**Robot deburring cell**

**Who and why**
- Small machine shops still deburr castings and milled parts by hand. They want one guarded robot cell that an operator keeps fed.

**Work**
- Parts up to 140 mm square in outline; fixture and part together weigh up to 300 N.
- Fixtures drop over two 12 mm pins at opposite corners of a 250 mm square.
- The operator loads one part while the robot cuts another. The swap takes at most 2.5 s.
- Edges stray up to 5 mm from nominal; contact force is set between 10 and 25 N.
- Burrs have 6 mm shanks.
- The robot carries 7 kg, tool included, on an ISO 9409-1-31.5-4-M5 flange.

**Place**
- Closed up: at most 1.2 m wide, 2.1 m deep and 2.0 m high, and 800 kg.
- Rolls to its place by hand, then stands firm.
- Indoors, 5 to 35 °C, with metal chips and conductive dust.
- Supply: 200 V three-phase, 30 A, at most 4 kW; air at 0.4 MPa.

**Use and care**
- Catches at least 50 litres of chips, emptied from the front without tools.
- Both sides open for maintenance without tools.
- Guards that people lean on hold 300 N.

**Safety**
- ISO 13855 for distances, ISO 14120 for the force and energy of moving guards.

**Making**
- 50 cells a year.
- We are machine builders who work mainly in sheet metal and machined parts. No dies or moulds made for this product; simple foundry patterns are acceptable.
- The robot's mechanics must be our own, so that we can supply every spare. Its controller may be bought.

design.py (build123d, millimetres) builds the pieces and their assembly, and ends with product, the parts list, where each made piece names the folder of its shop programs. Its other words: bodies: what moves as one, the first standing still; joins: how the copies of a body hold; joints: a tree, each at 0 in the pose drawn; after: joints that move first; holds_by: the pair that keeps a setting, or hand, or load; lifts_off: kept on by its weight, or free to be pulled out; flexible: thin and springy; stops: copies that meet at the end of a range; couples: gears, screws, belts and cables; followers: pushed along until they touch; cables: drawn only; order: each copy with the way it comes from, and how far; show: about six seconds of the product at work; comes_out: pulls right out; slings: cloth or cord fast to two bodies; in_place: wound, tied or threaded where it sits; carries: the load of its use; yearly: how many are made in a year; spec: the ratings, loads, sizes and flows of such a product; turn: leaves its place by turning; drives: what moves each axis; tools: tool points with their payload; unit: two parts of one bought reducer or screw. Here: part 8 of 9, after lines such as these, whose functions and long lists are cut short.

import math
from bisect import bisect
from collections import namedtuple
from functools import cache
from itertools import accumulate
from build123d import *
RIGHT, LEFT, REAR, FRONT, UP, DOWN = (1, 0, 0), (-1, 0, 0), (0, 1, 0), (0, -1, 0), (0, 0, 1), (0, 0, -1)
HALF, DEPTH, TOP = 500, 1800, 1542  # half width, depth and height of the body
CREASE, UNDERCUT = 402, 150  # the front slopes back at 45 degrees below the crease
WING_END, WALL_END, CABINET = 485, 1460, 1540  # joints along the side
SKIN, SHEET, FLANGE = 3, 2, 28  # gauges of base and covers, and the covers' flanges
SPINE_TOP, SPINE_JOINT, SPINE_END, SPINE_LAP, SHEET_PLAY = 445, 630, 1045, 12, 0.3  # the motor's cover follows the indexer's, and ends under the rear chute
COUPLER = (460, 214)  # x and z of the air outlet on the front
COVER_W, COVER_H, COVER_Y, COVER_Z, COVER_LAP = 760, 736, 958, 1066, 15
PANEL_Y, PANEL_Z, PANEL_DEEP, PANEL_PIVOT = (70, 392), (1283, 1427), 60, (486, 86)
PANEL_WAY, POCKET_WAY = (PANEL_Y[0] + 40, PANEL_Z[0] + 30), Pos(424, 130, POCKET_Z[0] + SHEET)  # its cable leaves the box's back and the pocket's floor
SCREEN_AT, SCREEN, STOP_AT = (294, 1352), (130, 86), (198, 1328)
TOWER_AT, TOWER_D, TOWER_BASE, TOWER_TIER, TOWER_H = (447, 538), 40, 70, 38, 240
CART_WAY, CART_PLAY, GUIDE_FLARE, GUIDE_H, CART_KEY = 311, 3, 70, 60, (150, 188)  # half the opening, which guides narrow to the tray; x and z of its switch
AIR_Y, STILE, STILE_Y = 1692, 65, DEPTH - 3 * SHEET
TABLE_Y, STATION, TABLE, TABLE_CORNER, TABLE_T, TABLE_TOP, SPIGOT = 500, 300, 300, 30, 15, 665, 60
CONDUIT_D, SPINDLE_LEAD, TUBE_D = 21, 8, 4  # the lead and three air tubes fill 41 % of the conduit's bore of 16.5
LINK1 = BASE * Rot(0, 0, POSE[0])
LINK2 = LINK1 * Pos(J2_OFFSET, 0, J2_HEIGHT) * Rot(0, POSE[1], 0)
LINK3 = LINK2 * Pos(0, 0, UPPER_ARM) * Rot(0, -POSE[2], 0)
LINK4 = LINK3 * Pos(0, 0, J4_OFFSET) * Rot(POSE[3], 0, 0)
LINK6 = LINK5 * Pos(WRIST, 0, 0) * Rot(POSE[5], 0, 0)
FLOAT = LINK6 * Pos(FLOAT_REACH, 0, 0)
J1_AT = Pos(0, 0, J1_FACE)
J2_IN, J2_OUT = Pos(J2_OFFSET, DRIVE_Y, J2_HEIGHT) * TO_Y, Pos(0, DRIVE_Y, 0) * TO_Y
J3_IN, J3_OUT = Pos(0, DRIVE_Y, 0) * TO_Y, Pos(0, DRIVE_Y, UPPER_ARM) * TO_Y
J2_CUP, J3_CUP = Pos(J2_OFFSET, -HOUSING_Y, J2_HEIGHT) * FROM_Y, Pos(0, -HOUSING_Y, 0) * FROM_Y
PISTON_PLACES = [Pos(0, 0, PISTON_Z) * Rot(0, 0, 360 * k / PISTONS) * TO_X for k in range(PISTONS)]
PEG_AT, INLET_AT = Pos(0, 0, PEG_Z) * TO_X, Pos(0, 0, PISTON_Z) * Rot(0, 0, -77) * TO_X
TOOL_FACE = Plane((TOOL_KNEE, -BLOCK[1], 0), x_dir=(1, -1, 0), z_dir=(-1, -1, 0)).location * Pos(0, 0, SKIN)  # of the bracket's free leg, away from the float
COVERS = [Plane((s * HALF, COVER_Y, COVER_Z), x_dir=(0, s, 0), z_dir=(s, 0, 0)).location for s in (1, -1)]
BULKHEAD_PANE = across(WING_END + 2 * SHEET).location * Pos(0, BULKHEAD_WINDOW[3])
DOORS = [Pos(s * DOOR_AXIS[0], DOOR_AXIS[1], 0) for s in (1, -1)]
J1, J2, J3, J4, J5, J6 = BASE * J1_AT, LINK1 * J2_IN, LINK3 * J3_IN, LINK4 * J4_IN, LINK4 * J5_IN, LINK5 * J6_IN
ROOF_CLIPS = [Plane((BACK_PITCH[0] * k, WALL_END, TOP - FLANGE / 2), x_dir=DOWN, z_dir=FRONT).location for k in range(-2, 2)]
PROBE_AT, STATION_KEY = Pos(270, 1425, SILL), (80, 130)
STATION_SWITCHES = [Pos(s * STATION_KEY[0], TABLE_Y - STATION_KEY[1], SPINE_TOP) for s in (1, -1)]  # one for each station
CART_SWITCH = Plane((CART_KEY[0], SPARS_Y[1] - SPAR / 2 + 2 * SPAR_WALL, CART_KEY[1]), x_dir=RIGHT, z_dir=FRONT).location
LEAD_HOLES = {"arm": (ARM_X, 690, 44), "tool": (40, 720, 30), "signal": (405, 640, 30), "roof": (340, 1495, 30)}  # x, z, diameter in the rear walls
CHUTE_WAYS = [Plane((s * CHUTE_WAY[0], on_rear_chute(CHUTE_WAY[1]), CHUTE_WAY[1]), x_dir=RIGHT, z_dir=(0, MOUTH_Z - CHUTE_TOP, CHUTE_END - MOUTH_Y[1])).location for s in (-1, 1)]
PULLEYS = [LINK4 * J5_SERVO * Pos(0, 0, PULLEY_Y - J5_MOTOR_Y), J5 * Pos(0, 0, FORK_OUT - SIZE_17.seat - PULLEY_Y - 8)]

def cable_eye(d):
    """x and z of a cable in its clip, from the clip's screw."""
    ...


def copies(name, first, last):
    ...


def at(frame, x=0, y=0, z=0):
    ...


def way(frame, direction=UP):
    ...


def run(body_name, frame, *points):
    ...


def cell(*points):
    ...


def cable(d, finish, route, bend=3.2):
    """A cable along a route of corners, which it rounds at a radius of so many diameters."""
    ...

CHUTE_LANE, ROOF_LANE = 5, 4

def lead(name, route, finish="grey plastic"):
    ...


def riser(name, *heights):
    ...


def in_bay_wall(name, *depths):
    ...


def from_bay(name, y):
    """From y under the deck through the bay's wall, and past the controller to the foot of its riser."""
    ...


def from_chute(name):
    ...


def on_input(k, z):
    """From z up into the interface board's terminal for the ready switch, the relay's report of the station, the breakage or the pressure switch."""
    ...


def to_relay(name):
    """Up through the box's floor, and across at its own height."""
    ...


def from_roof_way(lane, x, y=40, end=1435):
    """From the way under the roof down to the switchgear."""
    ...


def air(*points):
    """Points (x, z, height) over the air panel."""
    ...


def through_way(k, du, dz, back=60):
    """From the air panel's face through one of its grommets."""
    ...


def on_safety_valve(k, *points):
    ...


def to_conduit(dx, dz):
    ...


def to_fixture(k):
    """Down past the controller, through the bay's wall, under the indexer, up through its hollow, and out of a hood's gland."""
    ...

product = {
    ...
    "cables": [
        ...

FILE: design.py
        lead("panel", run("panel", Location(), (454, STOP_AT[0], STOP_AT[1]), (448, 150, PANEL_Z[0] + 30), (460, *PANEL_WAY), (436, *PANEL_WAY))  # stop button, reset key and screen
             + cell((392, *PANEL_WAY), (390, 130, 1400), (410, 200, 1400)) + run("frame", POCKET_WAY, (0, 0, 60), (0, 0, -34))
             + cell((490, 100, 1170), (490, 96, 680), (460, 76, 630), (460, 76, 562), (490, 130, 562), (490, 1080, 562)) + from_chute("panel") + to_relay("panel")),
        # The covers' switches; the left one's lead runs along the roof's clips
        cable(4, "grey plastic", cell((-486, COVER_Y + 18, COVER_Z + COVER_H / 2 + 6), (-486, 1400, 1480))
              + [point for clip, v in ((ROOF_CLIPS[0], -50), (ROOF_CLIPS[-1], 50)) for point in run("frame", clip, (cable_eye(4)[0], v, SHEET + cable_eye(4)[1]))]
              + from_roof_way((-ROOF_LANE, -ROOF_LANE), 197)),
        cable(4, "grey plastic", cell((486, COVER_Y + 18, COVER_Z + COVER_H / 2 + 6), (486, 1400, 1480), (440, 1420, 1491)) + from_roof_way((ROOF_LANE, -ROOF_LANE), 213, 34)),
        cable(4, "grey plastic", cell((*TOWER_AT, TOP + 30), (*TOWER_AT, 1520), (TOWER_AT[0], 1300, 1520)) + from_roof_way((ROOF_LANE, ROOF_LANE), -336, 17, 1423)),
        cable(4, "grey plastic", cell((200, WING_END + 70, 1530), (420, WING_END + 70, 1526), (420, 1300, 1526)) + from_roof_way((-ROOF_LANE, ROOF_LANE), -373, 17, 1423)),
        lead("valves", cell((-366, CABINET + 17, 1423), (-366, CABINET + 17, 1465)) + riser("valves", 1465, 871) + cell((-124, CABINET + 70, 871), (-124, AIR_Y + 44, 871), (-198, AIR_Y + 44, 882))),
        lead("breakage", cell((292, 1425, LEAD_HOLES["signal"][1]), *[(LEAD_HOLES["signal"][0], y, LEAD_HOLES["signal"][1]) for y in (1425, CABINET + 44)], (420, CABINET + 64, 700))
             + riser("breakage", 780, 1262) + cell((380, CABINET + 104, 1262), (-340, CABINET + 104, 1262)) + on_input(2, 1310)),
        *[lead(name, run("frame", place, (0, 0, -16), (0, 0, -35)) + cell((x, TABLE_Y - STATION_KEY[1], 400), (x, SPINE_END + 25, 390)) + from_bay(name, 1200) + to_relay(name))
          for name, place, x in zip(("right station", "left station"), STATION_SWITCHES, (170, -120))],
        lead("cart", run("frame", CART_SWITCH, (0, -17, 11), (0, -40, 11)) + cell((CART_KEY[0], 1100, 160)) + from_bay("cart", 1260) + to_relay("cart")),
        lead("pressure", air((142, 1104, 69), (142, 1060, 69), (120, 1035, 86), (-100, 1020, 86)) + through_way(1, 8, -9, 48) + cell((-380, CABINET + 104, 880)) + riser("pressure", 900, 1292) + on_input(3, 1292)),
        # The relay's delayed pairs to the dump valve and the two safety valves, with their monitoring contacts
        lead("dump", air((370, 1158, 53), (370, 1158, 30), (385, 1040, 30), (398, 1010, 48), (398, 930, 48)) + through_way(2, 8, 8, 40) + riser("dump", 930) + to_relay("dump")),
        *[lead(name, on_safety_valve(k, (-30, 12, 30), (-60, 12, 30)) + air((330, 884 - 14 * k, 30)) + through_way(2, -9, 4 - 12 * k, 30) + cell((424, CABINET + 112, 900 - 24 * k)) + riser(name, 940 - 24 * k) + to_relay(name))
          for k, name in enumerate(("safety 1", "safety 2"))],
        # Air from the service unit: to the two regulators, the float's regulator, the valves and the outlet on the front
        cable(6, "blue plastic", air((85, 1120, 69), (68, 1120, 69), (68, 1135, 37), (50, 1135, 37))),
        cable(6, "blue plastic", air((112, 1140, 69), (112, 1205, 69), (-250, 1205, 37), (-250, 1135, 37), (-271, 1135, 37))),
        cable(6, "blue plastic", air((92, 1140, 69), (92, 1195, 69), (-135, 1195, 54), (-135, 1090, 43), (-154, 1090, 43))),
        cable(8, "blue plastic", air((92, 1100, 69), (92, 1030, 69), (-160, 1020, 56), (-160, 945, 56), (-160, 945, 14), (-190, 945, 14))),
        cable(6, "blue plastic", air((112, 1100, 69), (112, 920, 60)) + through_way(2, 0, 0, 48) + cell((400, CABINET + 92, 780), (400, CABINET + 92, 550), (370, CABINET + 50, 520)) + in_bay_wall("outlet", 1500, 1330)
              + cell((400, 1290, COUPLER[1]), (400, UNDERCUT + 31, COUPLER[1]), (COUPLER[0], UNDERCUT + 31, COUPLER[1]), (COUPLER[0], UNDERCUT + 10, COUPLER[1]))),
        # Each regulator feeds its restrictor; these and the float's regulator feed their valves
        cable(6, "blue plastic", air((-34, 1135, 37), (-56, 1135, 37), (-56, 1112, 66), (-20, 1075, 66), (-20, 1075, 31), (-58, 1075, 31))),
        cable(6, "blue plastic", air((-355, 1135, 37), (-368, 1135, 39), (-368, 1112, 76), (-340, 1075, 66), (-340, 1075, 31), (-365, 1075, 31))),
        cable(4, "blue plastic", air((-100, 1075, 31), (-140, 1075, 31), (-170, 1015, 48), (-222, 975, 48), (-222, 950, 48), (-222, 950, 26))),
        cable(4, "blue plastic", air((-254, 1090, 43), (-272, 1090, 43), (-272, 1015, 48), (-246, 975, 48), (-246, 950, 48), (-246, 950, 26))),
        cable(4, "blue plastic", air((-407, 1075, 31), (-423, 1075, 31), (-423, 1045, 48), (-380, 1020, 48), (-270, 975, 48), (-270, 950, 48), (-270, 950, 26))),
        # From the valves: float, blow and purge air into the conduit, and a hose through a safety valve to each fixture
        *[cable(TUBE_D, "blue plastic", air((-190, 930 - 24 * k, 14), (-165, 930 - 24 * k, 14), (-160, 890, 60)) + through_way(1, 5 * k - 5, 10) + to_conduit(4 * k - 4, 4)) for k in range(3)],
        *[cable(6, "blue plastic", air((-190, 858 - 24 * k, 14)) + on_safety_valve(k, (30, -10, 14))) for k in range(2)],
        *[cable(6, "blue plastic", on_safety_valve(k, (30, 10, 32), (50, 10, 32), (70, 10, 60)) + through_way(1, 4 - 8 * k, 2) + to_fixture(k)) for k in range(2)],
    ],
    "show": [
        {"move": {"turntable": 180}, "seconds": 2, "steady": True},  # released by the site's scanner or mat, with nobody in its field
        {"light": True, "seconds": 0.3},
        {"move": {"J1": -14, "J2": 18, "J3": -56, "J4": -99, "J5": -5, "J6": 81}, "seconds": 1.2},
        {"move": {"J1": 11, "J2": 22, "J3": -44, "J4": -73, "J5": -13, "J6": 76, "spindle": 1440}, "seconds": 0.6},
        {"move": {"J1": 0, "J2": 34, "J3": -15, "J4": -84, "J5": -30, "J6": 77, "spindle": 2880}, "seconds": 0.6},
        {"move": {"J1": -18, "J2": 30, "J3": -25, "J4": -104, "J5": -24, "J6": 86, "spindle": 4320}, "seconds": 0.6},
        {"move": {"J1": 0, "J2": 0, "J3": 0, "J4": 0, "J5": 0, "J6": 0}, "seconds": 1.2},
    ],
    "order": [
        {"put": ["Rail-1"]},
        {"put": ["Cross tube-1"], "from": UP, "travel": 60},
        {"put": ["Rail-2"], "from": RIGHT, "travel": 60},
        {"put": ["Foot plate-1", "Foot plate-2"], "from": DOWN, "travel": 60},
        {"put": ["Foot plate-3", "Foot plate-4"], "from": DOWN, "travel": 60},
        {"group": "cabinet floor", "steps": [
            {"put": ["Cabinet floor-1"]},
            {"put": copies("Clinch nut M6", 1, 4), "from": DOWN, "travel": 8},
            {"put": copies("Clinch nut M4", 62, 65), "from": DOWN, "travel": 8},
        ]},
        {"put": ["@cabinet floor"], "from": UP, "travel": 120},
        {"put": ["Post-1", "Post-2"], "from": UP, "travel": 60},
        {"put": ["Post-3", "Post-4"], "from": UP, "travel": 60},
        {"group": "bay wall", "steps": [
            {"put": ["Bay wall-1"]},
            {"put": copies("Clinch nut M4", 31, 32), "from": FRONT, "travel": 8},
        ]},
        {"put": ["@bay wall"], "from": UP, "travel": 410},
        {"put": ["Deck tube-1", "Deck tube-2"], "from": UP, "travel": 60},
        {"put": ["Spar post-1", "Spar post-2"], "from": UP, "travel": 60},
        {"put": ["Spar post-3", "Spar post-4"], "from": UP, "travel": 60},
        {"put": ["Cross spar-1", "Cross spar-2"], "from": UP, "travel": 60},
        {"put": ["Spine spar-1", "Spine spar-2"], "from": UP, "travel": 60},
        {"put": ["Cart guide-1", "Cart guide-2"], "from": DOWN, "travel": 70},
        {"group": "switch plate", "steps": [
            {"put": ["Switch plate-1"]},
            {"put": ["Stud M4x10-11", "Stud M4x10-12"], "from": REAR, "travel": 14},
        ]},
        {"put": ["@switch plate"], "from": DOWN, "travel": 70},
        {"put": ["Indexer pad-1"], "from": UP, "travel": 60},
        {"put": ["Deck-1"], "from": UP, "travel": 60},
        {"put": ["Right skin-1"], "from": RIGHT, "travel": 60},
        {"group": "left skin", "steps": [
            {"put": ["Left skin-1"]},
            {"put": copies("Clinch nut M5", 1, 5), "from": RIGHT, "travel": 8},
        ]},
        {"put": ["@left skin"], "from": LEFT, "travel": 60},
        {"put": ["Right chute-1"], "from": UP, "travel": 330},
        {"put": ["Left chute-1"], "from": UP, "travel": 330},
        {"put": ["Front chute-1"], "from": UP, "travel": 330},
        {"put": ["Rear chute-1"], "from": UP, "travel": 330},
        {"put": ["Right baffle-1", "Left baffle-1"], "from": UP, "travel": 400},
        {"group": "apron", "steps": [
            {"put": ["Apron-1"]},
            {"put": ["Clinch nut M4-1", "Clinch nut M4-2"], "from": REAR, "travel": 8},
        ]},
        {"put": ["@apron"], "from": FRONT, "travel": 170},
        {"put": ["Left post-1"], "from": UP, "travel": 180},
        {"put": ["Right post-1"], "from": UP, "travel": 180},
        {"put": ["Ledge-1"], "from": UP, "travel": 60},
        {"put": ["Ledge-2"], "from": UP, "travel": 60},
        {"put": ["Wall strip-1", "Wall strip-2"], "from": FRONT, "travel": 60},
        {"put": ["Top strip-1"], "from": UP, "travel": 70},
        {"group": "cabinet wall", "steps": [
            {"put": ["Cabinet wall-1"]},
            {"put": copies("Clinch nut M4", 3, 6), "from": FRONT, "travel": 8},
            {"put": ["Stud M5x10-1"], "from": FRONT, "travel": 14},
        ]},
        {"put": ["@cabinet wall"], "from": REAR, "travel": 280},
        {"put": ["Lower shelf-1"], "from": REAR, "travel": 280},
        {"put": ["Panel strip-1", "Panel strip-2"], "from": REAR, "travel": 60},
        {"group": "upper shelf", "steps": [
            {"put": ["Upper shelf-1"]},
            {"put": copies("Lid stop", 1, 5), "from": FRONT, "travel": 8},
        ]},
        {"put": ["@upper shelf"], "from": REAR, "travel": 280},
        {"group": "cabinet top", "steps": [
            {"put": ["Cabinet top-1"]},
            {"put": copies("Lid stop", 6, 10), "from": FRONT, "travel": 8},
        ]},
        {"put": ["@cabinet top"], "from": UP, "travel": 60},
        {"put": copies("Lid strip", 1, 3), "from": REAR, "travel": 60},
        {"put": ["Right hinge pin-1", "Right hinge pin-2"], "from": REAR, "travel": 60},
        {"put": ["Left hinge pin-1", "Left hinge pin-2"], "from": REAR, "travel": 60},
        {"group": "rear wall", "steps": [
            {"put": ["Rear wall-1"]},
            {"put": ["Recess-1"], "from": REAR, "travel": 60},
        ]},
        {"put": ["@rear wall"], "from": FRONT, "travel": 60},
        {"put": copies("Button screw M5x8", 51, 67), "from": FRONT, "travel": 14},
        {"put": [*copies("Castor fork", 1, 4), *copies("Castor wheel", 1, 4)], "from": DOWN, "travel": 60},
        {"put": copies("Button screw M8x12", 1, 16), "from": DOWN, "travel": 18},
        {"group": "foot 1", "steps": [
            {"put": ["Foot-1"]},
            {"put": ["Foot nut-1"], "from": UP, "travel": 60},
            {"put": ["Foot washer-1"], "from": UP, "travel": 60},
        ]},
        {"put": ["@foot 1"], "from": DOWN, "travel": 50},
        {"group": "foot 2", "steps": [
            {"put": ["Foot-2"]},
            {"put": ["Foot nut-2"], "from": UP, "travel": 60},
            {"put": ["Foot washer-2"], "from": UP, "travel": 60},
        ]},
        {"put": ["@foot 2"], "from": DOWN, "travel": 50},
        {"group": "foot 3", "steps": [
            {"put": ["Foot-3"]},
            {"put": ["Foot nut-3"], "from": UP, "travel": 60},
            {"put": ["Foot washer-3"], "from": UP, "travel": 60},
        ]},
        {"put": ["@foot 3"], "from": DOWN, "travel": 50},
        {"group": "foot 4", "steps": [
            {"put": ["Foot-4"]},
            {"put": ["Foot nut-4"], "from": UP, "travel": 60},
            {"put": ["Foot washer-4"], "from": UP, "travel": 60},
        ]},
        {"put": ["@foot 4"], "from": DOWN, "travel": 50},
        {"put": ["Access plate-1"], "from": LEFT, "travel": 60},
        {"put": copies("Button screw M5x8", 1, 5), "from": LEFT, "travel": 14},
        {"put": ["Hatch-1"], "from": UP, "travel": 60},
        {"put": copies("Button screw M5x10", 1, 4), "from": UP, "travel": 16},
        {"group": "air outlet", "steps": [
            {"put": ["Coupler plate-1"]},
            {"put": ["Air coupler-1"], "from": FRONT, "travel": 20},
        ]},
        {"put": ["@air outlet"], "from": FRONT, "travel": 20},
        {"put": ["Button screw M4x8-1", "Button screw M4x8-2"], "from": FRONT, "travel": 14},
        {"put": ["Lock nut M14-1"], "path": [[0, 14, 0], [-100, 0, 0], [0, 0, -240]]},
        {"put": ["Interlock-3"], "from": FRONT, "travel": 30},
        {"put": ["Nut M4-11", "Nut M4-12"], "from": FRONT, "travel": 12},
        {"put": ["Dowel 8x20-1", "Dowel 8x20-2"], "from": UP, "travel": 25},
        {"group": "indexer", "steps": [
            {"put": ["Indexer housing-1", "Indexer turret-1", "Indexer cam-1"]},
            {"put": ["Coupling-1"], "from": REAR, "travel": 90},
            {"put": ["Table motor-1", "Table encoder-1", "Table rotor-1"], "from": REAR, "travel": 60},
            {"put": copies("Cap screw M8x25", 1, 4), "from": REAR, "travel": 31},
            {"put": ["Dowel 10x24-1", "Dowel 10x24-2"], "from": UP, "travel": 30},
        ]},
        {"put": ["@indexer"], "from": UP, "travel": 320},
        {"put": copies("Cap screw M10x35", 1, 4), "from": UP, "travel": 41},
        {"group": "motor cover", "steps": [
            {"put": ["Motor cover-1"]},
            {"put": copies("Clinch nut M4", 52, 55), "from": DOWN, "travel": 8},
        ]},
        {"put": ["@motor cover"], "path": [[0, -28, 0], [0, 0, 330]]},
        {"put": ["Button screw M5x10-37", "Button screw M5x10-38"], "from": LEFT, "travel": 16},
        {"put": ["Button screw M5x10-39", "Button screw M5x10-40"], "from": RIGHT, "travel": 16},
        {"group": "spine cover", "steps": [
            {"put": ["Spine cover-1"]},
            {"put": ["Station switch-1", "Station switch-2"], "from": DOWN, "travel": 20},
            {"put": [*copies("Button screw M4x10", 1, 2), *copies("Button screw M4x10", 22, 23)], "from": UP, "travel": 16},
        ]},
        {"put": ["@spine cover"], "from": UP, "travel": 330},
        {"put": ["Button screw M5x10-5", "Button screw M5x10-6"], "from": LEFT, "travel": 16},
        {"put": ["Button screw M5x10-7", "Button screw M5x10-8"], "from": RIGHT, "travel": 16},
        {"put": ["Motor lid-1"], "from": UP, "travel": 170},
        {"put": copies("Button screw M4x8", 55, 58), "from": UP, "travel": 14},
        {"put": ["Turret seal-1"], "from": UP, "travel": 30},
        {"group": "beam", "steps": [
            {"put": ["Beam-1"]},
            {"put": ["Table post-1", "Table post-2"], "from": UP, "travel": 60},
            {"put": ["Table seat-1", "Table seat-2"], "from": UP, "travel": 60},
            {"put": ["Spigot-1", "Spigot-2"], "from": UP, "travel": 60},
            {"put": ["Dowel 6x14-7", "Dowel 6x14-8"], "from": UP, "travel": 20},
            {"put": ["Station key-1", "Station key-2"], "from": UP, "travel": 30},
            {"group": "partition", "steps": [
                {"put": ["Bottom rail-1"]},
                {"put": ["Dowel 6x20-1", "Dowel 6x20-2"], "from": RIGHT, "travel": 25},
                {"put": ["Stile-1"], "from": RIGHT, "travel": 60},
                {"put": ["Countersunk screw M8x45-1"], "from": RIGHT, "travel": 51},
                {"put": ["Dowel 6x20-3", "Dowel 6x20-4"], "from": LEFT, "travel": 25},
                {"put": ["Stile-2"], "from": LEFT, "travel": 60},
                {"put": ["Countersunk screw M8x45-2"], "from": LEFT, "travel": 51},
                {"put": ["Partition pane-1"], "from": UP, "travel": 500},
                {"put": ["Top rail-1"], "from": UP, "travel": 60},
                {"put": ["Countersunk screw M8x45-3"], "from": RIGHT, "travel": 51},
                {"put": ["Countersunk screw M8x45-4"], "from": LEFT, "travel": 51},
                {"put": ["Band-1", "Band-2"], "from": FRONT, "travel": 60},
                {"put": [*copies("Button screw M4x10", 3, 10), *copies("Button screw M4x10", 24, 29)], "from": FRONT, "travel": 16},
                {"put": ["Band-3", "Band-4"], "from": REAR, "travel": 60},
                {"put": copies("Button screw M4x10", 30, 43), "from": REAR, "travel": 16},
            ]},
            {"put": ["@partition"], "from": UP, "travel": 220},
            {"put": ["Button screw M8x30-1", "Button screw M8x30-2"], "from": DOWN, "travel": 36},
        ]},
        {"put": ["@beam"], "from": UP, "travel": 220},
        {"put": copies("Cap screw M8x35", 1, 6), "from": UP, "travel": 41},
        {"group": "hood 1", "steps": [
            {"put": ["Hood-1"]},
            {"put": ["Clinch nut M4-56", "Clinch nut M4-57"], "from": DOWN, "travel": 8},
            {"put": ["Clinch nut M4-58"], "from": RIGHT, "travel": 8},
            {"put": ["Shield-1"], "from": FRONT, "travel": 60},
            {"put": ["Gland-1"], "from": LEFT, "travel": 20},
            {"put": ["Lock nut M20-1"], "from": RIGHT, "travel": 20},
            {"put": ["Hood cover-1"], "from": LEFT, "travel": 60},
            {"put": ["Button screw M4x8-59", "Button screw M4x8-60"], "from": UP, "travel": 14},
            {"put": ["Button screw M4x8-61"], "from": LEFT, "travel": 14},
        ]},
        {"put": ["@hood 1"], "from": UP, "travel": 540},
        {"put": ["Button screw M5x10-9", "Button screw M5x10-10"], "from": LEFT, "travel": 16},
        {"put": ["Button screw M5x10-11", "Button screw M5x10-12"], "from": RIGHT, "travel": 16},
        {"group": "hood 2", "steps": [
            {"put": ["Hood-2"]},
            {"put": ["Clinch nut M4-59", "Clinch nut M4-60"], "from": DOWN, "travel": 8},
            {"put": ["Clinch nut M4-61"], "from": LEFT, "travel": 8},
            {"put": ["Shield-2"], "from": REAR, "travel": 60},
            {"put": ["Gland-2"], "from": RIGHT, "travel": 20},
            {"put": ["Lock nut M20-2"], "from": LEFT, "travel": 20},
            {"put": ["Hood cover-2"], "from": RIGHT, "travel": 60},
            {"put": ["Button screw M4x8-62", "Button screw M4x8-63"], "from": UP, "travel": 14},
            {"put": ["Button screw M4x8-64"], "from": RIGHT, "travel": 14},
        ]},
        {"put": ["@hood 2"], "from": UP, "travel": 540},
        {"put": ["Button screw M5x10-13", "Button screw M5x10-14"], "from": RIGHT, "travel": 16},
        {"put": ["Button screw M5x10-15", "Button screw M5x10-16"], "from": LEFT, "travel": 16},
        {"put": ["Table-1", "Table-2"], "from": UP, "travel": 60},
        {"put": copies("Cap screw M8x20", 1, 8), "from": UP, "travel": 26},
        {"put": ["Locating pin-1", "Locating pin-2"], "from": UP, "travel": 60},
        {"put": ["Locating pin-3", "Locating pin-4"], "from": UP, "travel": 60},
        {"put": ["Grommet 44-1"], "from": FRONT, "travel": 20},
        {"put": ["Dowel 8x20-3", "Dowel 8x20-4"], "from": UP, "travel": 25},
        {"put": ["Arm plate-1"], "from": UP, "travel": 60},
        {"put": copies("Cap screw M10x25", 1, 4), "from": UP, "travel": 31},
        {"put": ["Dowel 8x20-5", "Dowel 8x20-6"], "from": UP, "travel": 25},
        {"put": ["Breakage switch-1"], "from": UP, "travel": 60},
        {"put": ["Cap screw M5x12-1", "Cap screw M5x12-2"], "from": UP, "travel": 18},
        {"group": "arm", "steps": [
            {"put": ["Arm base-1"]},
            {"put": ["Dowel 8x20-7"], "from": UP, "travel": 25},

            {"group": "J1 drive", "steps": [
                {"put": ["Large reducer-1", "Large flexspline-1", "Large wave generator-1"]},
                {"put": ["Dowel 6x14-1", "Dowel 6x14-2"], "from": way(J1), "travel": 20},
                {"put": ["Large shaft-1"], "from": way(J1, DOWN), "travel": 60},
                {"put": copies("Cap screw M3x40", 1, 6), "from": way(J1, DOWN), "travel": 46},
                {"put": ["Large rotor-1"], "from": way(J1, DOWN), "travel": 90},
                {"group": "J1 stator", "steps": [
                    {"put": ["Large can-1"]},
                    {"put": ["Bearing 6806 inner-1", "Bearing 6806 outer-1"], "from": way(J1), "travel": 90},
                    {"put": ["Large stator-1", "Large windings-1"], "from": way(J1), "travel": 80},
                ]},
                {"put": ["@J1 stator"], "from": way(J1, DOWN), "travel": 115},
                {"put": ["Large brake-1", "Large brake disc-1"], "from": way(J1, DOWN), "travel": 40},
                {"put": ["Magnet ring-1"], "from": way(J1, DOWN), "travel": 20},
                {"put": copies("Spacer", 1, 3), "from": way(J1, DOWN), "travel": 20},
                {"put": ["Encoder board-1"], "from": way(J1, DOWN), "travel": 20},
                {"put": copies("Cap screw M3x40", 19, 21), "from": way(J1, DOWN), "travel": 46},
            ]},
            {"put": ["@J1 drive"], "from": way(J1), "travel": 135},
            {"put": copies("Cap screw M4x20", 1, 12), "from": way(J1), "travel": 26},
            {"group": "shoulder", "steps": [
                {"put": ["Shoulder-1"]},
                {"put": ["Lip seal-1"], "from": way(LINK1 * J1_AT, DOWN), "travel": 30},
            ]},
            {"put": ["@shoulder"], "from": UP, "travel": 30},
            {"put": copies("Cap screw M5x16", 1, 8), "from": way(LINK1 * J1_AT), "travel": 330},
            {"put": ["Large liner-1"], "from": way(LINK1 * J1_AT), "travel": 330},
            {"put": ["Shoulder cap-1"], "from": UP, "travel": 60},
            {"group": "J2 drive", "steps": [
                {"put": ["J2 reducer-1", "J2 flexspline-1", "J2 wave generator-1"]},
                {"put": ["Dowel 6x14-3", "Dowel 6x14-4"], "from": way(J2), "travel": 20},
                {"put": ["Large shaft-2"], "from": way(J2, DOWN), "travel": 60},
                {"put": copies("Cap screw M3x40", 7, 12), "from": way(J2, DOWN), "travel": 46},
                {"put": ["Large rotor-2"], "from": way(J2, DOWN), "travel": 90},
                {"group": "J2 stator", "steps": [
                    {"put": ["Large can-2"]},
                    {"put": ["Bearing 6806 inner-2", "Bearing 6806 outer-2"], "from": way(J2), "travel": 90},
                    {"put": ["Large stator-2", "Large windings-2"], "from": way(J2), "travel": 80},
                ]},
                {"put": ["@J2 stator"], "from": way(J2, DOWN), "travel": 115},
                {"put": ["Large brake-2", "Large brake disc-2"], "from": way(J2, DOWN), "travel": 40},
                {"put": ["Magnet ring-2"], "from": way(J2, DOWN), "travel": 20},
                {"put": copies("Spacer", 4, 6), "from": way(J2, DOWN), "travel": 20},
                {"put": ["Encoder board-2"], "from": way(J2, DOWN), "travel": 20},
                {"put": copies("Cap screw M3x40", 22, 24), "from": way(J2, DOWN), "travel": 46},
            ]},
            {"put": ["@J2 drive"], "from": way(J2), "travel": 135},
            {"put": copies("Cap screw M4x20", 13, 24), "from": way(J2), "travel": 26},
            {"group": "cup 1", "steps": [
                {"put": ["Cup-1"]},
                {"put": ["Lead plug-2"], "from": way(LINK1 * J2_CUP, DOWN), "travel": 30},
            ]},
            {"put": ["@cup 1"], "from": way(LINK1 * J2_CUP), "travel": 20},
            {"put": copies("Cap screw M3x12", 1, 6), "from": way(LINK1 * J2_CUP), "travel": 18},
            {"group": "battery", "steps": [
                {"put": ["Battery lid-1"]},
                {"put": ["Battery box-1"], "from": LEFT, "travel": 60},
                {"put": ["Button screw M3x8-1", "Button screw M3x8-2"], "from": RIGHT, "travel": 14},
            ]},
            {"put": ["@battery"], "from": RIGHT, "travel": 30},
            {"put": copies("Button screw M4x8", 3, 6), "from": RIGHT, "travel": 14},
            {"group": "upper arm", "steps": [
                {"put": ["Upper arm-1"]},
                {"put": ["Lip seal-2"], "from": way(LINK2 * J2_OUT, DOWN), "travel": 30},
                {"put": ["Lip seal-3"], "from": way(LINK2 * J3_OUT, DOWN), "travel": 30},
                {"put": ["Dowel 6x20-5", "Dowel 6x20-6"], "from": way(LINK2, FRONT), "travel": 25},
            ]},
            {"put": ["@upper arm"], "from": way(LINK2, REAR), "travel": 190},
            {"put": copies("Cap screw M5x16", 9, 16), "from": way(LINK2 * J2_OUT), "travel": 30},
            {"put": ["Large liner-2"], "from": way(LINK2 * J2_OUT), "travel": 145},
            {"group": "elbow", "steps": [
                {"put": ["Elbow-1"]},
                {"put": ["Forearm seal-1"], "from": way(LINK3, RIGHT), "travel": 12},
                {"group": "forearm", "steps": [
                    {"put": ["Forearm-1"]},
                    {"put": ["Lead plug-4"], "path": [way(LINK4, (6, -4, -20)), way(LINK4, (0, -90, 0))]},
                    {"group": "J4 drive", "steps": [
                        {"put": ["Small shaft-1"]},  # it stands on the anvil, in a nest that guides the can, while a sleeve presses the bearing's inner ring on
                        {"put": ["Small rotor-1"], "from": way(J4, DOWN), "travel": 90},
                        {"group": "J4 stator", "steps": [
                            {"put": ["Small can-1"]},
                            {"put": ["Bearing 6704 inner-1", "Bearing 6704 outer-1"], "from": way(J4), "travel": 90},
                            {"put": ["Small stator-1", "Small windings-1"], "from": way(J4), "travel": 80},
                        ]},
                        {"put": ["@J4 stator"], "from": way(J4, DOWN), "travel": 110},
                        {"put": ["J4 reducer-1", "J4 seal-1", "J4 flexspline-1", "J4 wave generator-1"], "from": way(J4), "travel": 30},
                        {"put": ["Small brake-1", "Small brake disc-1"], "from": way(J4, DOWN), "travel": 35},
                        {"put": ["Small encoder-1", "Small encoder hub-1"], "from": way(J4, DOWN), "travel": 20},
                        {"put": copies("Cap screw M3x30", 1, 3), "from": way(J4, DOWN), "travel": 36},
                    ]},
                    {"put": ["@J4 drive"], "from": way(J4), "travel": 85},
                    {"put": copies("Cap screw M3x16", 1, 8), "from": way(J4), "travel": 22},
                    {"put": ["Wrist-1"], "from": way(LINK4, RIGHT), "travel": 90},
                    {"put": ["J5 reducer-1", "J5 seal-1", "J5 flexspline-1", "J5 wave generator-1"], "from": way(LINK4, REAR), "travel": 30},
                    {"put": copies("Cap screw M3x10", 1, 8), "from": way(LINK4, REAR), "travel": 16},
                    {"put": copies("Cap screw M3x8", 1, 8), "from": way(LINK4, FRONT), "travel": 75},
                    {"group": "J6 motor", "steps": [
                        {"put": ["Servo-1", "Servo encoder-1", "Servo shaft-1"]},
                        {"put": ["Servo plate-1"], "from": way(J6), "travel": 30},
                        {"put": copies("Cap screw M3x8", 9, 12), "from": way(J6), "travel": 14},
                    ]},
                    {"put": ["@J6 motor"], "from": way(J6), "travel": 90},
                    {"put": ["J6 reducer-1", "J6 seal-1", "J6 flexspline-1", "J6 wave generator-1"], "from": way(J6), "travel": 30},
                    {"put": copies("Cap screw M3x30", 4, 9), "from": way(J6), "travel": 36},
                    {"group": "journal", "steps": [
                        {"put": ["Journal-1"]},
                        {"put": ["Bearing 6810 inner-1", "Bearing 6810 outer-1"], "from": way(LINK4, REAR), "travel": 20},
                    ]},
                    {"put": ["@journal"], "from": way(LINK4, FRONT), "travel": 20},
                    {"put": copies("Cap screw M3x16", 9, 12), "from": way(LINK4, FRONT), "travel": 22},
                    {"put": ["Wrist plug-1"], "from": way(LINK4, FRONT), "travel": 45},
                    {"put": ["Lead clip-1", "Lead clip-2"], "from": way(LINK4, FRONT), "travel": 25},
                    {"put": ["Button screw M3x6-17", "Button screw M3x6-18"], "from": way(LINK4, FRONT), "travel": 25},
                    {"put": ["Servo-2", "Servo encoder-2", "Servo shaft-2"], "from": way(LINK4, FRONT), "travel": 100},
                    {"put": copies("Cap screw M3x12", 7, 10), "from": way(LINK4, REAR), "travel": 18},
                    {"put": ["Motor plug-1"], "path": [way(LINK4, (-14, 0, 0)), way(LINK4, (0, -50, 0))]},
                    {"put": ["Pulley-1"], "from": way(LINK4, REAR), "travel": 20},
                    {"put": ["Set screw M3x4-1"], "from": way(PULLEYS[0], RIGHT), "travel": 10},
                    {"put": ["Plain pulley-1"], "from": way(LINK4, REAR), "travel": 20},
                    {"put": ["Set screw M3x4-2"], "from": way(PULLEYS[1], RIGHT), "travel": 10},
                    {"put": ["Belt-1"], "in_place": "wound"},
                    {"put": ["Wrist cover-1"], "from": way(LINK4, REAR), "travel": 30},
                    {"put": copies("Cap screw M3x12", 11, 14), "from": way(LINK4, REAR), "travel": 30},
                ]},
                {"put": ["@forearm"], "from": way(LINK3, RIGHT), "travel": 20},
                {"put": copies("Cap screw M3x12", 19, 26), "from": way(LINK3, LEFT), "travel": 160},
                {"put": ["Small liner-1"], "from": way(LINK3, LEFT), "travel": 230},
                {"group": "J3 drive", "steps": [
                    {"put": ["Large reducer-2", "Large flexspline-2", "Large wave generator-2"]},
                    {"put": ["Dowel 6x14-5", "Dowel 6x14-6"], "from": way(J3), "travel": 20},
                    {"put": ["Large shaft-3"], "from": way(J3, DOWN), "travel": 60},
                    {"put": copies("Cap screw M3x40", 13, 18), "from": way(J3, DOWN), "travel": 46},
                    {"put": ["Large rotor-3"], "from": way(J3, DOWN), "travel": 90},
                    {"group": "J3 stator", "steps": [
                        {"put": ["Large can-3"]},
                        {"put": ["Bearing 6806 inner-3", "Bearing 6806 outer-3"], "from": way(J3), "travel": 90},
                        {"put": ["Large stator-3", "Large windings-3"], "from": way(J3), "travel": 80},
                    ]},
                    {"put": ["@J3 stator"], "from": way(J3, DOWN), "travel": 115},
                    {"put": ["Large brake-3", "Large brake disc-3"], "from": way(J3, DOWN), "travel": 40},
                    {"put": ["Magnet ring-3"], "from": way(J3, DOWN), "travel": 20},
                    {"put": copies("Spacer", 7, 9), "from": way(J3, DOWN), "travel": 20},
                    {"put": ["Encoder board-3"], "from": way(J3, DOWN), "travel": 20},
                    {"put": copies("Cap screw M3x40", 25, 27), "from": way(J3, DOWN), "travel": 46},
                ]},
                {"put": ["@J3 drive"], "from": way(J3), "travel": 135},
                {"put": copies("Cap screw M4x20", 25, 36), "from": way(J3), "travel": 26},
                {"group": "cup 2", "steps": [
                    {"put": ["Cup-2"]},
                    {"put": ["Lead plug-3"], "from": way(LINK3 * J3_CUP, DOWN), "travel": 30},
                ]},
                {"put": ["@cup 2"], "from": way(LINK3 * J3_CUP), "travel": 20},
                {"put": copies("Cap screw M3x12", 27, 32), "from": way(LINK3 * J3_CUP), "travel": 18},
                {"put": ["Conduit bracket-1"], "from": way(LINK3), "travel": 60},
                {"put": ["Cap screw M5x10-1"], "from": way(LINK3), "travel": 16},
                {"put": ["Conduit clip-1"], "from": way(LINK3), "travel": 25},
                {"put": ["Cap screw M5x12-3"], "from": way(LINK3), "travel": 18},
            ]},
            {"put": ["@elbow"], "from": way(LINK2, FRONT), "travel": 170},
            {"put": copies("Cap screw M5x16", 17, 24), "from": way(LINK2 * J3_OUT), "travel": 30},
            {"put": ["Large liner-3"], "from": way(LINK2 * J3_OUT), "travel": 145},
            {"group": "second cheek", "steps": [
                {"put": ["Support cheek-1"]},
                {"put": ["Bearing 6810 inner-2", "Bearing 6810 outer-2"], "from": way(LINK2, REAR), "travel": 40},
                {"put": ["Bearing 6810 inner-3", "Bearing 6810 outer-3"], "from": way(LINK2, REAR), "travel": 40},
            ]},
            {"put": ["@second cheek"], "from": way(LINK2, FRONT), "travel": 40},
            {"put": copies("Cap screw M6x20", 1, 4), "from": way(LINK2, FRONT), "travel": 50},
            {"group": "socket", "steps": [
                {"put": ["Socket plate-1"]},
                {"put": ["Arm socket-1"], "from": REAR, "travel": 25},
                {"put": ["Lock nut M30-1"], "from": FRONT, "travel": 25},
                {"put": ["Stud M5x10-4"], "from": REAR, "travel": 14},
                {"put": ["Earth lug-4"], "from": FRONT, "travel": 12},
                {"put": ["Nut M5-4"], "from": FRONT, "travel": 12},
                {"put": ["Lead plug-1"], "from": FRONT, "travel": 20},
            ]},
            {"put": ["@socket"], "from": REAR, "travel": 30},
            {"put": copies("Button screw M4x8", 7, 10), "from": REAR, "travel": 14},
            {"put": ["Elbow cap-1"], "from": way(LINK3, LEFT), "travel": 20},
            {"put": ["Wrist cover-2"], "from": way(LINK4, FRONT), "travel": 30},
            {"put": copies("Cap screw M3x12", 15, 18), "from": way(LINK4, FRONT), "travel": 30},
            {"put": ["Arm cover-1"], "from": way(LINK2, REAR), "travel": 30},
            {"put": copies("Cap screw M4x16", 1, 6), "from": way(LINK2, REAR), "travel": 30},
            {"put": ["Arm cover-2"], "from": way(LINK2, FRONT), "travel": 30},
            {"put": copies("Cap screw M4x16", 7, 12), "from": way(LINK2, FRONT), "travel": 30},
        ]},
        {"put": ["@arm"], "from": UP, "travel": 960},
        {"put": ["Cap screw M10x25-5", "Cap screw M10x25-6"], "path": [[0, 0, 36], [-150, 0, 0], [0, 0, 1000]]},
        {"put": ["Cap screw M10x25-7", "Cap screw M10x25-8"], "path": [[0, 0, 36], [150, 0, 0], [0, 0, 1000]]},
        {"group": "tool block", "steps": [
            {"put": ["Tool block-1"]},
            {"put": ["Dowel 5x10-1"], "from": way(LINK6, LEFT), "travel": 15},
            {"put": ["Dowel 6x14-9", "Dowel 6x14-10"], "from": UP, "travel": 20},
        ]},
        {"put": ["@tool block"], "from": way(J6), "travel": 20},
        {"put": copies("Cap screw M5x16", 25, 28), "from": way(J6), "travel": 70},
        {"put": ["Blow nozzle-1"], "from": way(LINK6, REAR), "travel": 20},
        {"put": ["Cap screw M4x20-37", "Cap screw M4x20-38"], "from": way(LINK6, REAR), "travel": 26},
        {"group": "float", "steps": [
            {"put": ["Float body-1"]},
            {"put": ["Bush-1"], "from": way(FLOAT * PISTON_PLACES[0]), "travel": 25},
            {"group": "piston 1", "steps": [
                {"put": ["Piston-1"]},
                {"put": ["Piston ring-1"], "from": way(FLOAT * PISTON_PLACES[0]), "travel": 10},
            ]},
            {"put": ["@piston 1"], "from": way(FLOAT * PISTON_PLACES[0]), "travel": 30},
            {"put": ["Bush-2"], "from": way(FLOAT * PISTON_PLACES[1]), "travel": 25},
            {"group": "piston 2", "steps": [
                {"put": ["Piston-2"]},
                {"put": ["Piston ring-2"], "from": way(FLOAT * PISTON_PLACES[1]), "travel": 10},
            ]},
            {"put": ["@piston 2"], "from": way(FLOAT * PISTON_PLACES[1]), "travel": 30},
            {"put": ["Bush-3"], "from": way(FLOAT * PISTON_PLACES[2]), "travel": 25},
            {"group": "piston 3", "steps": [
                {"put": ["Piston-3"]},
                {"put": ["Piston ring-3"], "from": way(FLOAT * PISTON_PLACES[2]), "travel": 10},
            ]},
            {"put": ["@piston 3"], "from": way(FLOAT * PISTON_PLACES[2]), "travel": 30},
            {"put": ["Bush-4"], "from": way(FLOAT * PISTON_PLACES[3]), "travel": 25},
            {"group": "piston 4", "steps": [
                {"put": ["Piston-4"]},
                {"put": ["Piston ring-4"], "from": way(FLOAT * PISTON_PLACES[3]), "travel": 10},
            ]},
            {"put": ["@piston 4"], "from": way(FLOAT * PISTON_PLACES[3]), "travel": 30},
            {"put": ["Bush-5"], "from": way(FLOAT * PISTON_PLACES[4]), "travel": 25},
            {"group": "piston 5", "steps": [
                {"put": ["Piston-5"]},
                {"put": ["Piston ring-5"], "from": way(FLOAT * PISTON_PLACES[4]), "travel": 10},
            ]},
            {"put": ["@piston 5"], "from": way(FLOAT * PISTON_PLACES[4]), "travel": 30},
            {"put": ["Bush-6"], "from": way(FLOAT * PISTON_PLACES[5]), "travel": 25},
            {"group": "piston 6", "steps": [
                {"put": ["Piston-6"]},
                {"put": ["Piston ring-6"], "from": way(FLOAT * PISTON_PLACES[5]), "travel": 10},
            ]},
            {"put": ["@piston 6"], "from": way(FLOAT * PISTON_PLACES[5]), "travel": 30},
            {"put": ["Bush-7"], "from": way(FLOAT * PISTON_PLACES[6]), "travel": 25},
            {"group": "piston 7", "steps": [
                {"put": ["Piston-7"]},
                {"put": ["Piston ring-7"], "from": way(FLOAT * PISTON_PLACES[6]), "travel": 10},
            ]},
            {"put": ["@piston 7"], "from": way(FLOAT * PISTON_PLACES[6]), "travel": 30},
            {"put": ["Band ring-1", "Band ring-2"], "from": UP, "travel": 60},
            {"put": ["Float band-1"], "from": UP, "travel": 60},
            {"put": ["Air fitting-1"], "from": way(FLOAT * INLET_AT), "travel": 15},
            {"put": ["Float arm-1"], "from": UP, "travel": 60},
            {"group": "pivot", "steps": [
                {"put": ["Float cap-1"]},
                {"put": ["Pivot race-1", "Pivot ball-1"], "from": DOWN, "travel": 45},
                {"group": "spindle", "steps": [
                    {"put": ["Carrier-1"]},
                    {"put": ["Spindle-1", "Spindle shaft-1"], "from": DOWN, "travel": 220},
                    {"put": ["Set screw M5x5-1", "Set screw M5x5-2"], "from": way(FLOAT, FRONT), "travel": 11},
                ]},
                {"put": ["@spindle"], "from": DOWN, "travel": 100},
                {"put": ["Circlip-1"], "from": UP, "travel": 70},
                {"put": ["Dowel 3x30-1"], "from": way(FLOAT, RIGHT), "travel": 35},
            ]},
            {"put": ["@pivot"], "from": UP, "travel": 200},
            {"put": copies("Cap screw M3x25", 1, 7), "from": UP, "travel": 31},
            {"put": ["Boot-1"], "from": DOWN, "travel": 110},
            {"put": ["Set screw M6x6-1", "Set screw M6x6-2"], "from": way(FLOAT, FRONT), "travel": 12},
            {"put": ["Cutter-1"], "from": DOWN, "travel": 30},
        ]},
        {"put": ["@float"], "from": UP, "travel": 240},
        {"put": copies("Cap screw M5x20", 1, 4), "from": UP, "travel": 26},
        {"group": "tool bracket", "steps": [
            {"put": ["Tool bracket-1"]},
            {"put": copies("Clinch nut M5", 25, 27), "from": way(LINK6 * TOOL_FACE, DOWN), "travel": 8},
            {"put": ["Conduit clip-2", "Conduit clip-3", "Spindle clip-1"], "from": way(LINK6 * TOOL_FACE), "travel": 30},
            {"put": copies("Button screw M5x8", 68, 70), "from": way(LINK6 * TOOL_FACE), "travel": 35},
        ]},
        {"put": ["@tool bracket"], "from": way(LINK6, FRONT), "travel": 60},
        {"put": ["Cap screw M5x12-4", "Cap screw M5x12-5"], "from": way(LINK6, FRONT), "travel": 18},
        {"put": ["Conduit seal-1", "Signal seal-1", "Roof seal-1"], "from": FRONT, "travel": 20},
        {"put": ["Chute seal-1", "Chute seal-2"], "from": way(CHUTE_WAYS[0]), "travel": 20},
        {"put": ["Left bay seal-1", "Right bay seal-1"], "from": FRONT, "travel": 20},
        {"put": [*copies("Grommet 60", 1, 3), "Left shelf seal-1", "Middle shelf seal-1", "Right shelf seal-1"], "from": UP, "travel": 20},
        {"put": ["Grommet 30-1", "Grommet 30-2", "Box seal-1"], "from": REAR, "travel": 20},
        {"put": ["Arm plug-1"], "from": REAR, "travel": 380},
        {"group": "air panel", "steps": [
            {"put": ["Air panel-1"]},
            {"put": [*copies("Clinch nut M4", 7, 30), *copies("Clinch nut M4", 50, 51), *copies("Clinch nut M3", 1, 12)], "from": FRONT, "travel": 8},
        ]},
        {"put": ["@air panel"], "from": REAR, "travel": 130},
        {"put": copies("Button screw M5x8", 39, 50), "from": REAR, "travel": 14},
        {"put": copies("Grommet 40", 1, 2), "from": REAR, "travel": 20},
        {"put": copies("Label plate", 1, 6), "from": REAR, "travel": 120},
        {"put": copies("Button screw M3x6", 5, 16), "from": REAR, "travel": 12},
        {"put": ["Shelf bar-1"], "path": [[0, 0, -30], [0, 80, 0]]},
        {"put": copies("Button screw M5x10", 41, 45), "from": UP, "travel": 16},
        {"put": ["Bay fan-1"], "from": REAR, "travel": 140},
        {"put": copies("Button screw M4x10", 44, 47), "from": UP, "travel": 16},
        {"put": ["Controller-1"], "from": REAR, "travel": 360},
        {"put": copies("Cap screw M6x12", 1, 4), "from": UP, "travel": 18},
        {"put": ["Service block-1"], "from": REAR, "travel": 270},
        {"put": ["Service unit-1"], "from": REAR, "travel": 270},
        {"put": ["Cap screw M4x35-1", "Cap screw M4x35-2"], "from": REAR, "travel": 60},
        {"put": ["Regulator-1"], "from": REAR, "travel": 270},
        {"put": ["Button screw M4x8-11", "Button screw M4x8-12"], "from": REAR, "travel": 50},
        {"put": ["Regulator-2"], "from": REAR, "travel": 270},
        {"put": ["Button screw M4x8-13", "Button screw M4x8-14"], "from": REAR, "travel": 50},
        {"put": ["Restrictor-1"], "from": REAR, "travel": 270},
        {"put": ["Button screw M4x8-15", "Button screw M4x8-16"], "from": REAR, "travel": 50},
        {"put": ["Restrictor-2"], "from": REAR, "travel": 270},
        {"put": ["Button screw M4x8-17", "Button screw M4x8-18"], "from": REAR, "travel": 50},
        {"put": ["Precision regulator-1"], "from": REAR, "travel": 270},
        {"put": ["Button screw M4x8-19", "Button screw M4x8-20"], "from": REAR, "travel": 50},
        {"put": ["Valves-1"], "from": REAR, "travel": 270},
        {"put": ["Button screw M4x8-21", "Button screw M4x8-22"], "from": REAR, "travel": 50},
        {"put": ["Safety valve-1", "Safety valve-2"], "from": REAR, "travel": 270},
        {"put": copies("Button screw M4x8", 51, 54), "from": REAR, "travel": 50},
        {"put": ["Duct-1"], "from": REAR, "travel": 270},
        {"put": ["Button screw M4x8-23", "Button screw M4x8-24"], "from": REAR, "travel": 50},
        {"put": ["Duct-2"], "from": REAR, "travel": 270},
        {"put": ["Button screw M4x8-25", "Button screw M4x8-26"], "from": REAR, "travel": 50},
        {"put": ["Spindle controller-1"], "from": REAR, "travel": 410},
        {"put": ["Button screw M4x8-27", "Button screw M4x8-28"], "from": REAR, "travel": 410},
        {"put": ["Blank plate-1"], "from": REAR, "travel": 270},
        {"put": [*copies("Button screw M4x8", 29, 30), *copies("Button screw M4x8", 49, 50)], "from": REAR, "travel": 50},
        {"group": "switchgear", "steps": [
            {"put": ["DIN rail-1"]},
            {"put": ["Terminals-1"], "from": RIGHT, "travel": 500},
            {"put": ["Power supply-1"], "from": RIGHT, "travel": 500},
            {"put": ["Safety relay-1"], "from": RIGHT, "travel": 500},
            {"put": ["Contactor-1"], "from": RIGHT, "travel": 500},
            {"put": ["Contactor-2"], "from": RIGHT, "travel": 500},
            {"put": ["Breaker-1"], "from": RIGHT, "travel": 500},
        ]},
        {"put": ["@switchgear"], "path": [[0, 20, 0], [-400, 0, 0], [0, 270, 0]]},
        {"put": ["Button screw M4x8-33", "Button screw M4x8-34"], "from": REAR, "travel": 130},
        {"put": ["Breaker shaft-1"], "from": REAR, "travel": 200},
        {"put": ["Amplifier-1"], "from": REAR, "travel": 270},
        {"put": ["Button screw M4x8-31", "Button screw M4x8-32"], "from": REAR, "travel": 50},
        {"put": copies("Standoff", 1, 4), "from": REAR, "travel": 20},
        {"put": ["Interface board-1"], "from": REAR, "travel": 270},
        {"put": copies("Button screw M3x6", 1, 4), "from": REAR, "travel": 12},
        {"put": ["Mains gland-1"], "path": [[0, 0, -42], [0, 260, 0]]},
        {"put": ["Lock nut M25-1"], "from": UP, "travel": 20},
        {"put": ["Guard socket-1"], "from": UP, "travel": 20},
        {"put": ["Lock nut M20-3"], "path": [[0, 0, -42], [0, 260, 0]]},
        {"put": ["Earth lug-1"], "from": REAR, "travel": 12},
        {"put": ["Nut M5-1"], "from": REAR, "travel": 12},
        {"group": "breaker lid", "steps": [
            {"put": ["Breaker lid-1"]},
            {"put": ["Breaker gasket-1"], "from": FRONT, "travel": 20},
            {"put": ["Stud M5x10-2"], "from": REAR, "travel": 14},
            {"put": ["Earth lug-2"], "from": FRONT, "travel": 12},
            {"put": ["Nut M5-2"], "from": FRONT, "travel": 12},
            {"put": ["Breaker knob-1"], "from": REAR, "travel": 30},
            {"put": ["Lock nut M22-1"], "from": FRONT, "travel": 20},
        ]},
        {"put": ["@breaker lid"], "from": REAR, "travel": 60},
        {"group": "control lid", "steps": [
            {"put": ["Control lid-1"]},
            {"put": ["Control gasket-1"], "from": FRONT, "travel": 20},
            {"put": ["Stud M5x10-3"], "from": REAR, "travel": 14},
            {"put": ["Earth lug-3"], "from": FRONT, "travel": 12},
            {"put": ["Nut M5-3"], "from": FRONT, "travel": 12},
        ]},
        {"put": ["@control lid"], "from": REAR, "travel": 60},
        {"put": copies("Button screw M5x8", 6, 15), "from": REAR, "travel": 14},
        {"put": ["Door magnet-1", "Door magnet-2"], "path": [[0, -8, 0], [0, 0, -26], [0, 60, 0]]},
        {"group": "right door", "steps": [
            {"put": ["Door-1"]},
            {"put": ["Right hinge barrel-1", "Right hinge barrel-2"], "from": REAR, "travel": 60},
            {"put": ["Handle-1"], "from": REAR, "travel": 30},
            {"put": ["Vent-1"], "from": REAR, "travel": 30},
        ]},
        {"put": ["@right door"], "turn": {"at": at(DOORS[0]), "axis": DOWN, "angle": 100}, "path": [[0, 0, 24], [0, 60, 0]]},
        {"group": "left door", "steps": [
            {"put": ["Door-2"]},
            {"put": ["Left hinge barrel-1", "Left hinge barrel-2"], "from": REAR, "travel": 60},
            {"put": ["Handle-2"], "from": REAR, "travel": 30},
            {"put": ["Vent-2"], "from": REAR, "travel": 30},
        ]},
        {"put": ["@left door"], "turn": {"at": at(DOORS[1]), "axis": UP, "angle": 100}, "path": [[0, 0, 24], [0, 60, 0]]},
        {"group": "left wall", "steps": [
            {"put": ["Left wall-1"]},
            {"put": ["Clinch nut M5-6", "Clinch nut M5-7"], "from": REAR, "travel": 8},
            {"put": copies("Clinch nut M5", 8, 10), "from": DOWN, "travel": 8},
            {"put": ["Stud M4x10-1", "Stud M4x10-2"], "from": LEFT, "travel": 14},
            {"put": ["Interlock-1"], "from": RIGHT, "travel": 30},
            {"put": ["Nut M4-1", "Nut M4-2"], "from": RIGHT, "travel": 12},
            {"put": ["Door magnet-3", "Door magnet-4"], "from": RIGHT, "travel": 12},
            {"group": "left cover", "steps": [
                {"put": ["Cover-1"]},
                {"put": ["Cleat-1"], "from": RIGHT, "travel": 60},
                {"put": ["Cover stop-1", "Cover stop-2"], "from": RIGHT, "travel": 20},
                {"put": ["Cover pane-1"], "from": way(COVERS[1]), "travel": 20},
                {"put": ["Cover strip-1"], "in_place": "wound"},
                {"put": ["Handle-3", "Handle-4"], "from": LEFT, "travel": 30},
                {"put": ["Stud M4x10-3", "Stud M4x10-4"], "from": LEFT, "travel": 14},
                {"put": ["Interlock key-1"], "from": RIGHT, "travel": 30},
                {"put": ["Nut M4-3", "Nut M4-4"], "from": RIGHT, "travel": 12},
                {"put": ["Latch body-1", "Latch knob-1"], "from": LEFT, "travel": 30},
                {"put": ["Lock nut M18-1"], "from": RIGHT, "travel": 20},
                {"put": ["Latch body-2", "Latch knob-2"], "from": LEFT, "travel": 30},
                {"put": ["Lock nut M18-2"], "from": RIGHT, "travel": 20},
            ]},
            {"put": ["@left cover"], "from": [-1, 0, 1], "travel": 45},
            {"put": ["Latch tongue-1"], "from": RIGHT, "travel": 20},
            {"put": ["Button screw M4x10-11"], "from": RIGHT, "travel": 16},
            {"put": ["Latch tongue-2"], "from": RIGHT, "travel": 20},
            {"put": ["Button screw M4x10-12"], "from": RIGHT, "travel": 16},
        ]},
        {"put": ["@left wall"], "from": LEFT, "travel": 60},
        {"group": "bulkhead", "steps": [
            {"put": ["Bulkhead-1"]},
            {"put": copies("Clinch nut M5", 11, 16), "from": REAR, "travel": 8},
            {"put": copies("Clinch nut M5", 17, 19), "from": DOWN, "travel": 8},
            {"put": ["Bulkhead pane-1"], "from": way(BULKHEAD_PANE), "travel": 20},
            {"put": ["Bulkhead strip-1"], "in_place": "wound"},
        ]},
        {"put": ["@bulkhead"], "path": [[30, 0, 0], [0, 0, 600]]},
        {"group": "right wall", "steps": [
            {"put": ["Right wall-1"]},
            {"put": ["Clinch nut M5-20", "Clinch nut M5-21"], "from": REAR, "travel": 8},
            {"put": copies("Clinch nut M5", 22, 24), "from": DOWN, "travel": 8},
            {"put": ["Stud M4x10-5", "Stud M4x10-6"], "from": RIGHT, "travel": 14},
            {"put": ["Interlock-2"], "from": LEFT, "travel": 30},
            {"put": ["Nut M4-5", "Nut M4-6"], "from": LEFT, "travel": 12},
            {"put": ["Door magnet-5", "Door magnet-6"], "from": LEFT, "travel": 12},
            {"group": "right cover", "steps": [
                {"put": ["Cover-2"]},
                {"put": ["Cleat-2"], "from": LEFT, "travel": 60},
                {"put": ["Cover stop-3", "Cover stop-4"], "from": LEFT, "travel": 20},
                {"put": ["Cover pane-2"], "from": way(COVERS[0]), "travel": 20},
                {"put": ["Cover strip-2"], "in_place": "wound"},
                {"put": ["Handle-5", "Handle-6"], "from": RIGHT, "travel": 30},
                {"put": ["Stud M4x10-7", "Stud M4x10-8"], "from": RIGHT, "travel": 14},
                {"put": ["Interlock key-2"], "from": LEFT, "travel": 30},
                {"put": ["Nut M4-7", "Nut M4-8"], "from": LEFT, "travel": 12},
                {"put": ["Latch body-3", "Latch knob-3"], "from": RIGHT, "travel": 30},
                {"put": ["Lock nut M18-3"], "from": LEFT, "travel": 20},
                {"put": ["Latch body-4", "Latch knob-4"], "from": RIGHT, "travel": 30},
                {"put": ["Lock nut M18-4"], "from": LEFT, "travel": 20},
            ]},
            {"put": ["@right cover"], "from": [1, 0, 1], "travel": 45},
            {"put": ["Latch tongue-3"], "from": LEFT, "travel": 20},
            {"put": ["Button screw M4x10-13"], "from": LEFT, "travel": 16},
            {"put": ["Latch tongue-4"], "from": LEFT, "travel": 20},
            {"put": ["Button screw M4x10-14"], "from": LEFT, "travel": 16},
        ]},
        {"put": ["@right wall"], "from": RIGHT, "travel": 60},
        {"put": copies("Button screw M5x10", 17, 21), "path": [[0, 0, 30], [90, 0, 0], [0, 0, 1000]]},
        {"put": copies("Button screw M5x10", 22, 26), "path": [[0, 0, 30], [-130, 0, 0], [0, 0, 1000]]},
        {"put": copies("Button screw M5x8", 16, 20), "path": [[0, -30, 0], [90, 0, 0], [0, 0, 1000]]},
        {"put": copies("Button screw M5x8", 21, 25), "path": [[0, -30, 0], [-130, 0, 0], [0, 0, 1000]]},
        {"put": ["Curtain-1", "Curtain window-1"], "from": LEFT, "travel": 60},
        {"put": ["Cap screw M5x30-1", "Cap screw M5x30-2"], "from": LEFT, "travel": 36},
        {"put": ["Curtain-2", "Curtain window-2"], "from": RIGHT, "travel": 60},
        {"put": ["Cap screw M5x30-3", "Cap screw M5x30-4"], "from": RIGHT, "travel": 36},
        {"group": "left wing", "steps": [
            {"put": ["Left rim-1"]},
            {"put": copies("Clinch nut M4", 33, 37), "from": REAR, "travel": 8},
            {"put": ["Left wing-1"], "from": LEFT, "travel": 60},
            {"put": ["Wing block-1", "Wing block-2"], "from": RIGHT, "travel": 60},
            {"put": ["Switch guard-1"], "from": FRONT, "travel": 60},
            {"put": ["Button screw M4x8-35", "Button screw M4x8-36"], "from": FRONT, "travel": 14},
            {"put": ["Ready switch-1", "Ready stick-1"], "from": FRONT, "travel": 60},
            {"put": ["Cap screw M4x30-1", "Cap screw M4x30-2"], "from": FRONT, "travel": 70},
            {"put": ["Cable clip-1"], "from": FRONT, "travel": 60},
            {"put": ["Button screw M4x6-1"], "from": FRONT, "travel": 12},
            {"put": ["Grommet 12-1"], "from": FRONT, "travel": 20},
        ]},
        {"put": ["@left wing"], "from": LEFT, "travel": 60},
        {"group": "right wing", "steps": [
            {"put": ["Right wing-1"]},
            {"put": ["Wing block-3", "Wing block-4"], "from": LEFT, "travel": 60},
            {"put": ["Right rim-1"], "from": LEFT, "travel": 60},
            {"group": "pocket", "steps": [
                {"put": ["Pocket-1"]},
                {"put": ["Clinch nut M4-38", "Clinch nut M4-39"], "from": DOWN, "travel": 8},
                {"put": ["Clinch nut M4-40", "Clinch nut M4-41"], "from": UP, "travel": 8},
                {"put": ["Panel stop-1"], "from": RIGHT, "travel": 140},
            ]},
            {"put": ["@pocket"], "from": LEFT, "travel": 60},
            {"put": ["Grommet 16-1"], "from": UP, "travel": 20},
            {"group": "panel box", "steps": [
                {"put": ["Panel box-1"]},
                {"put": copies("Panel post", 1, 4), "from": RIGHT, "travel": 60},
                {"put": ["Grommet 16-2"], "from": RIGHT, "travel": 70},
            ]},
            {"put": ["@panel box"], "from": RIGHT, "travel": 80},
            {"put": ["Pivot base-1", "Pivot barrel-1"], "from": UP, "travel": 30},
            {"put": ["Button screw M4x8-37", "Button screw M4x8-38"], "from": UP, "travel": 14},
            {"put": ["Lock nut M12-1"], "path": [[0, 0, -14], [40, 0, 0]]},
            {"put": ["Pivot base-2", "Pivot barrel-2"], "from": DOWN, "travel": 30},
            {"put": ["Button screw M4x8-39", "Button screw M4x8-40"], "from": DOWN, "travel": 14},
            {"put": ["Lock nut M12-2"], "path": [[0, 0, 14], [40, 0, 0]]},
            {"group": "panel face", "steps": [
                {"put": ["Panel face-1"]},
                {"put": ["Screen-1", "Screen glass-1", "Reset key-1"], "from": RIGHT, "travel": 60},
                {"put": ["Stop collar-1", "Stop button-1"], "from": RIGHT, "travel": 60},
                {"put": ["Contact block-1"], "from": LEFT, "travel": 60},
            ]},
            {"put": ["@panel face"], "from": RIGHT, "travel": 60},
            {"put": copies("Button screw M4x10", 15, 18), "from": RIGHT, "travel": 16},
        ]},
        {"put": ["@right wing"], "from": RIGHT, "travel": 170},
        {"put": ["Button screw M5x8-26", "Button screw M5x8-27"], "path": [[0, -30, 0], [90, 0, 0], [0, 0, 1000]]},
        {"put": ["Button screw M5x8-28", "Button screw M5x8-29"], "path": [[0, -30, 0], [-130, 0, 0], [0, 0, 1000]]},
        {"put": copies("Button screw M5x10", 27, 29), "path": [[0, -30, 0], [90, 0, 0], [0, 0, 1000]]},
        {"put": copies("Button screw M5x10", 30, 32), "path": [[0, -30, 0], [-130, 0, 0], [0, 0, 1000]]},
        {"put": ["Button screw M6x30-1", "Button screw M6x30-2"], "path": [[0, 36, 0], [90, 0, 0], [0, 0, 1000]]},
        {"put": ["Button screw M6x30-3", "Button screw M6x30-4"], "path": [[0, 36, 0], [-130, 0, 0], [0, 0, 1000]]},
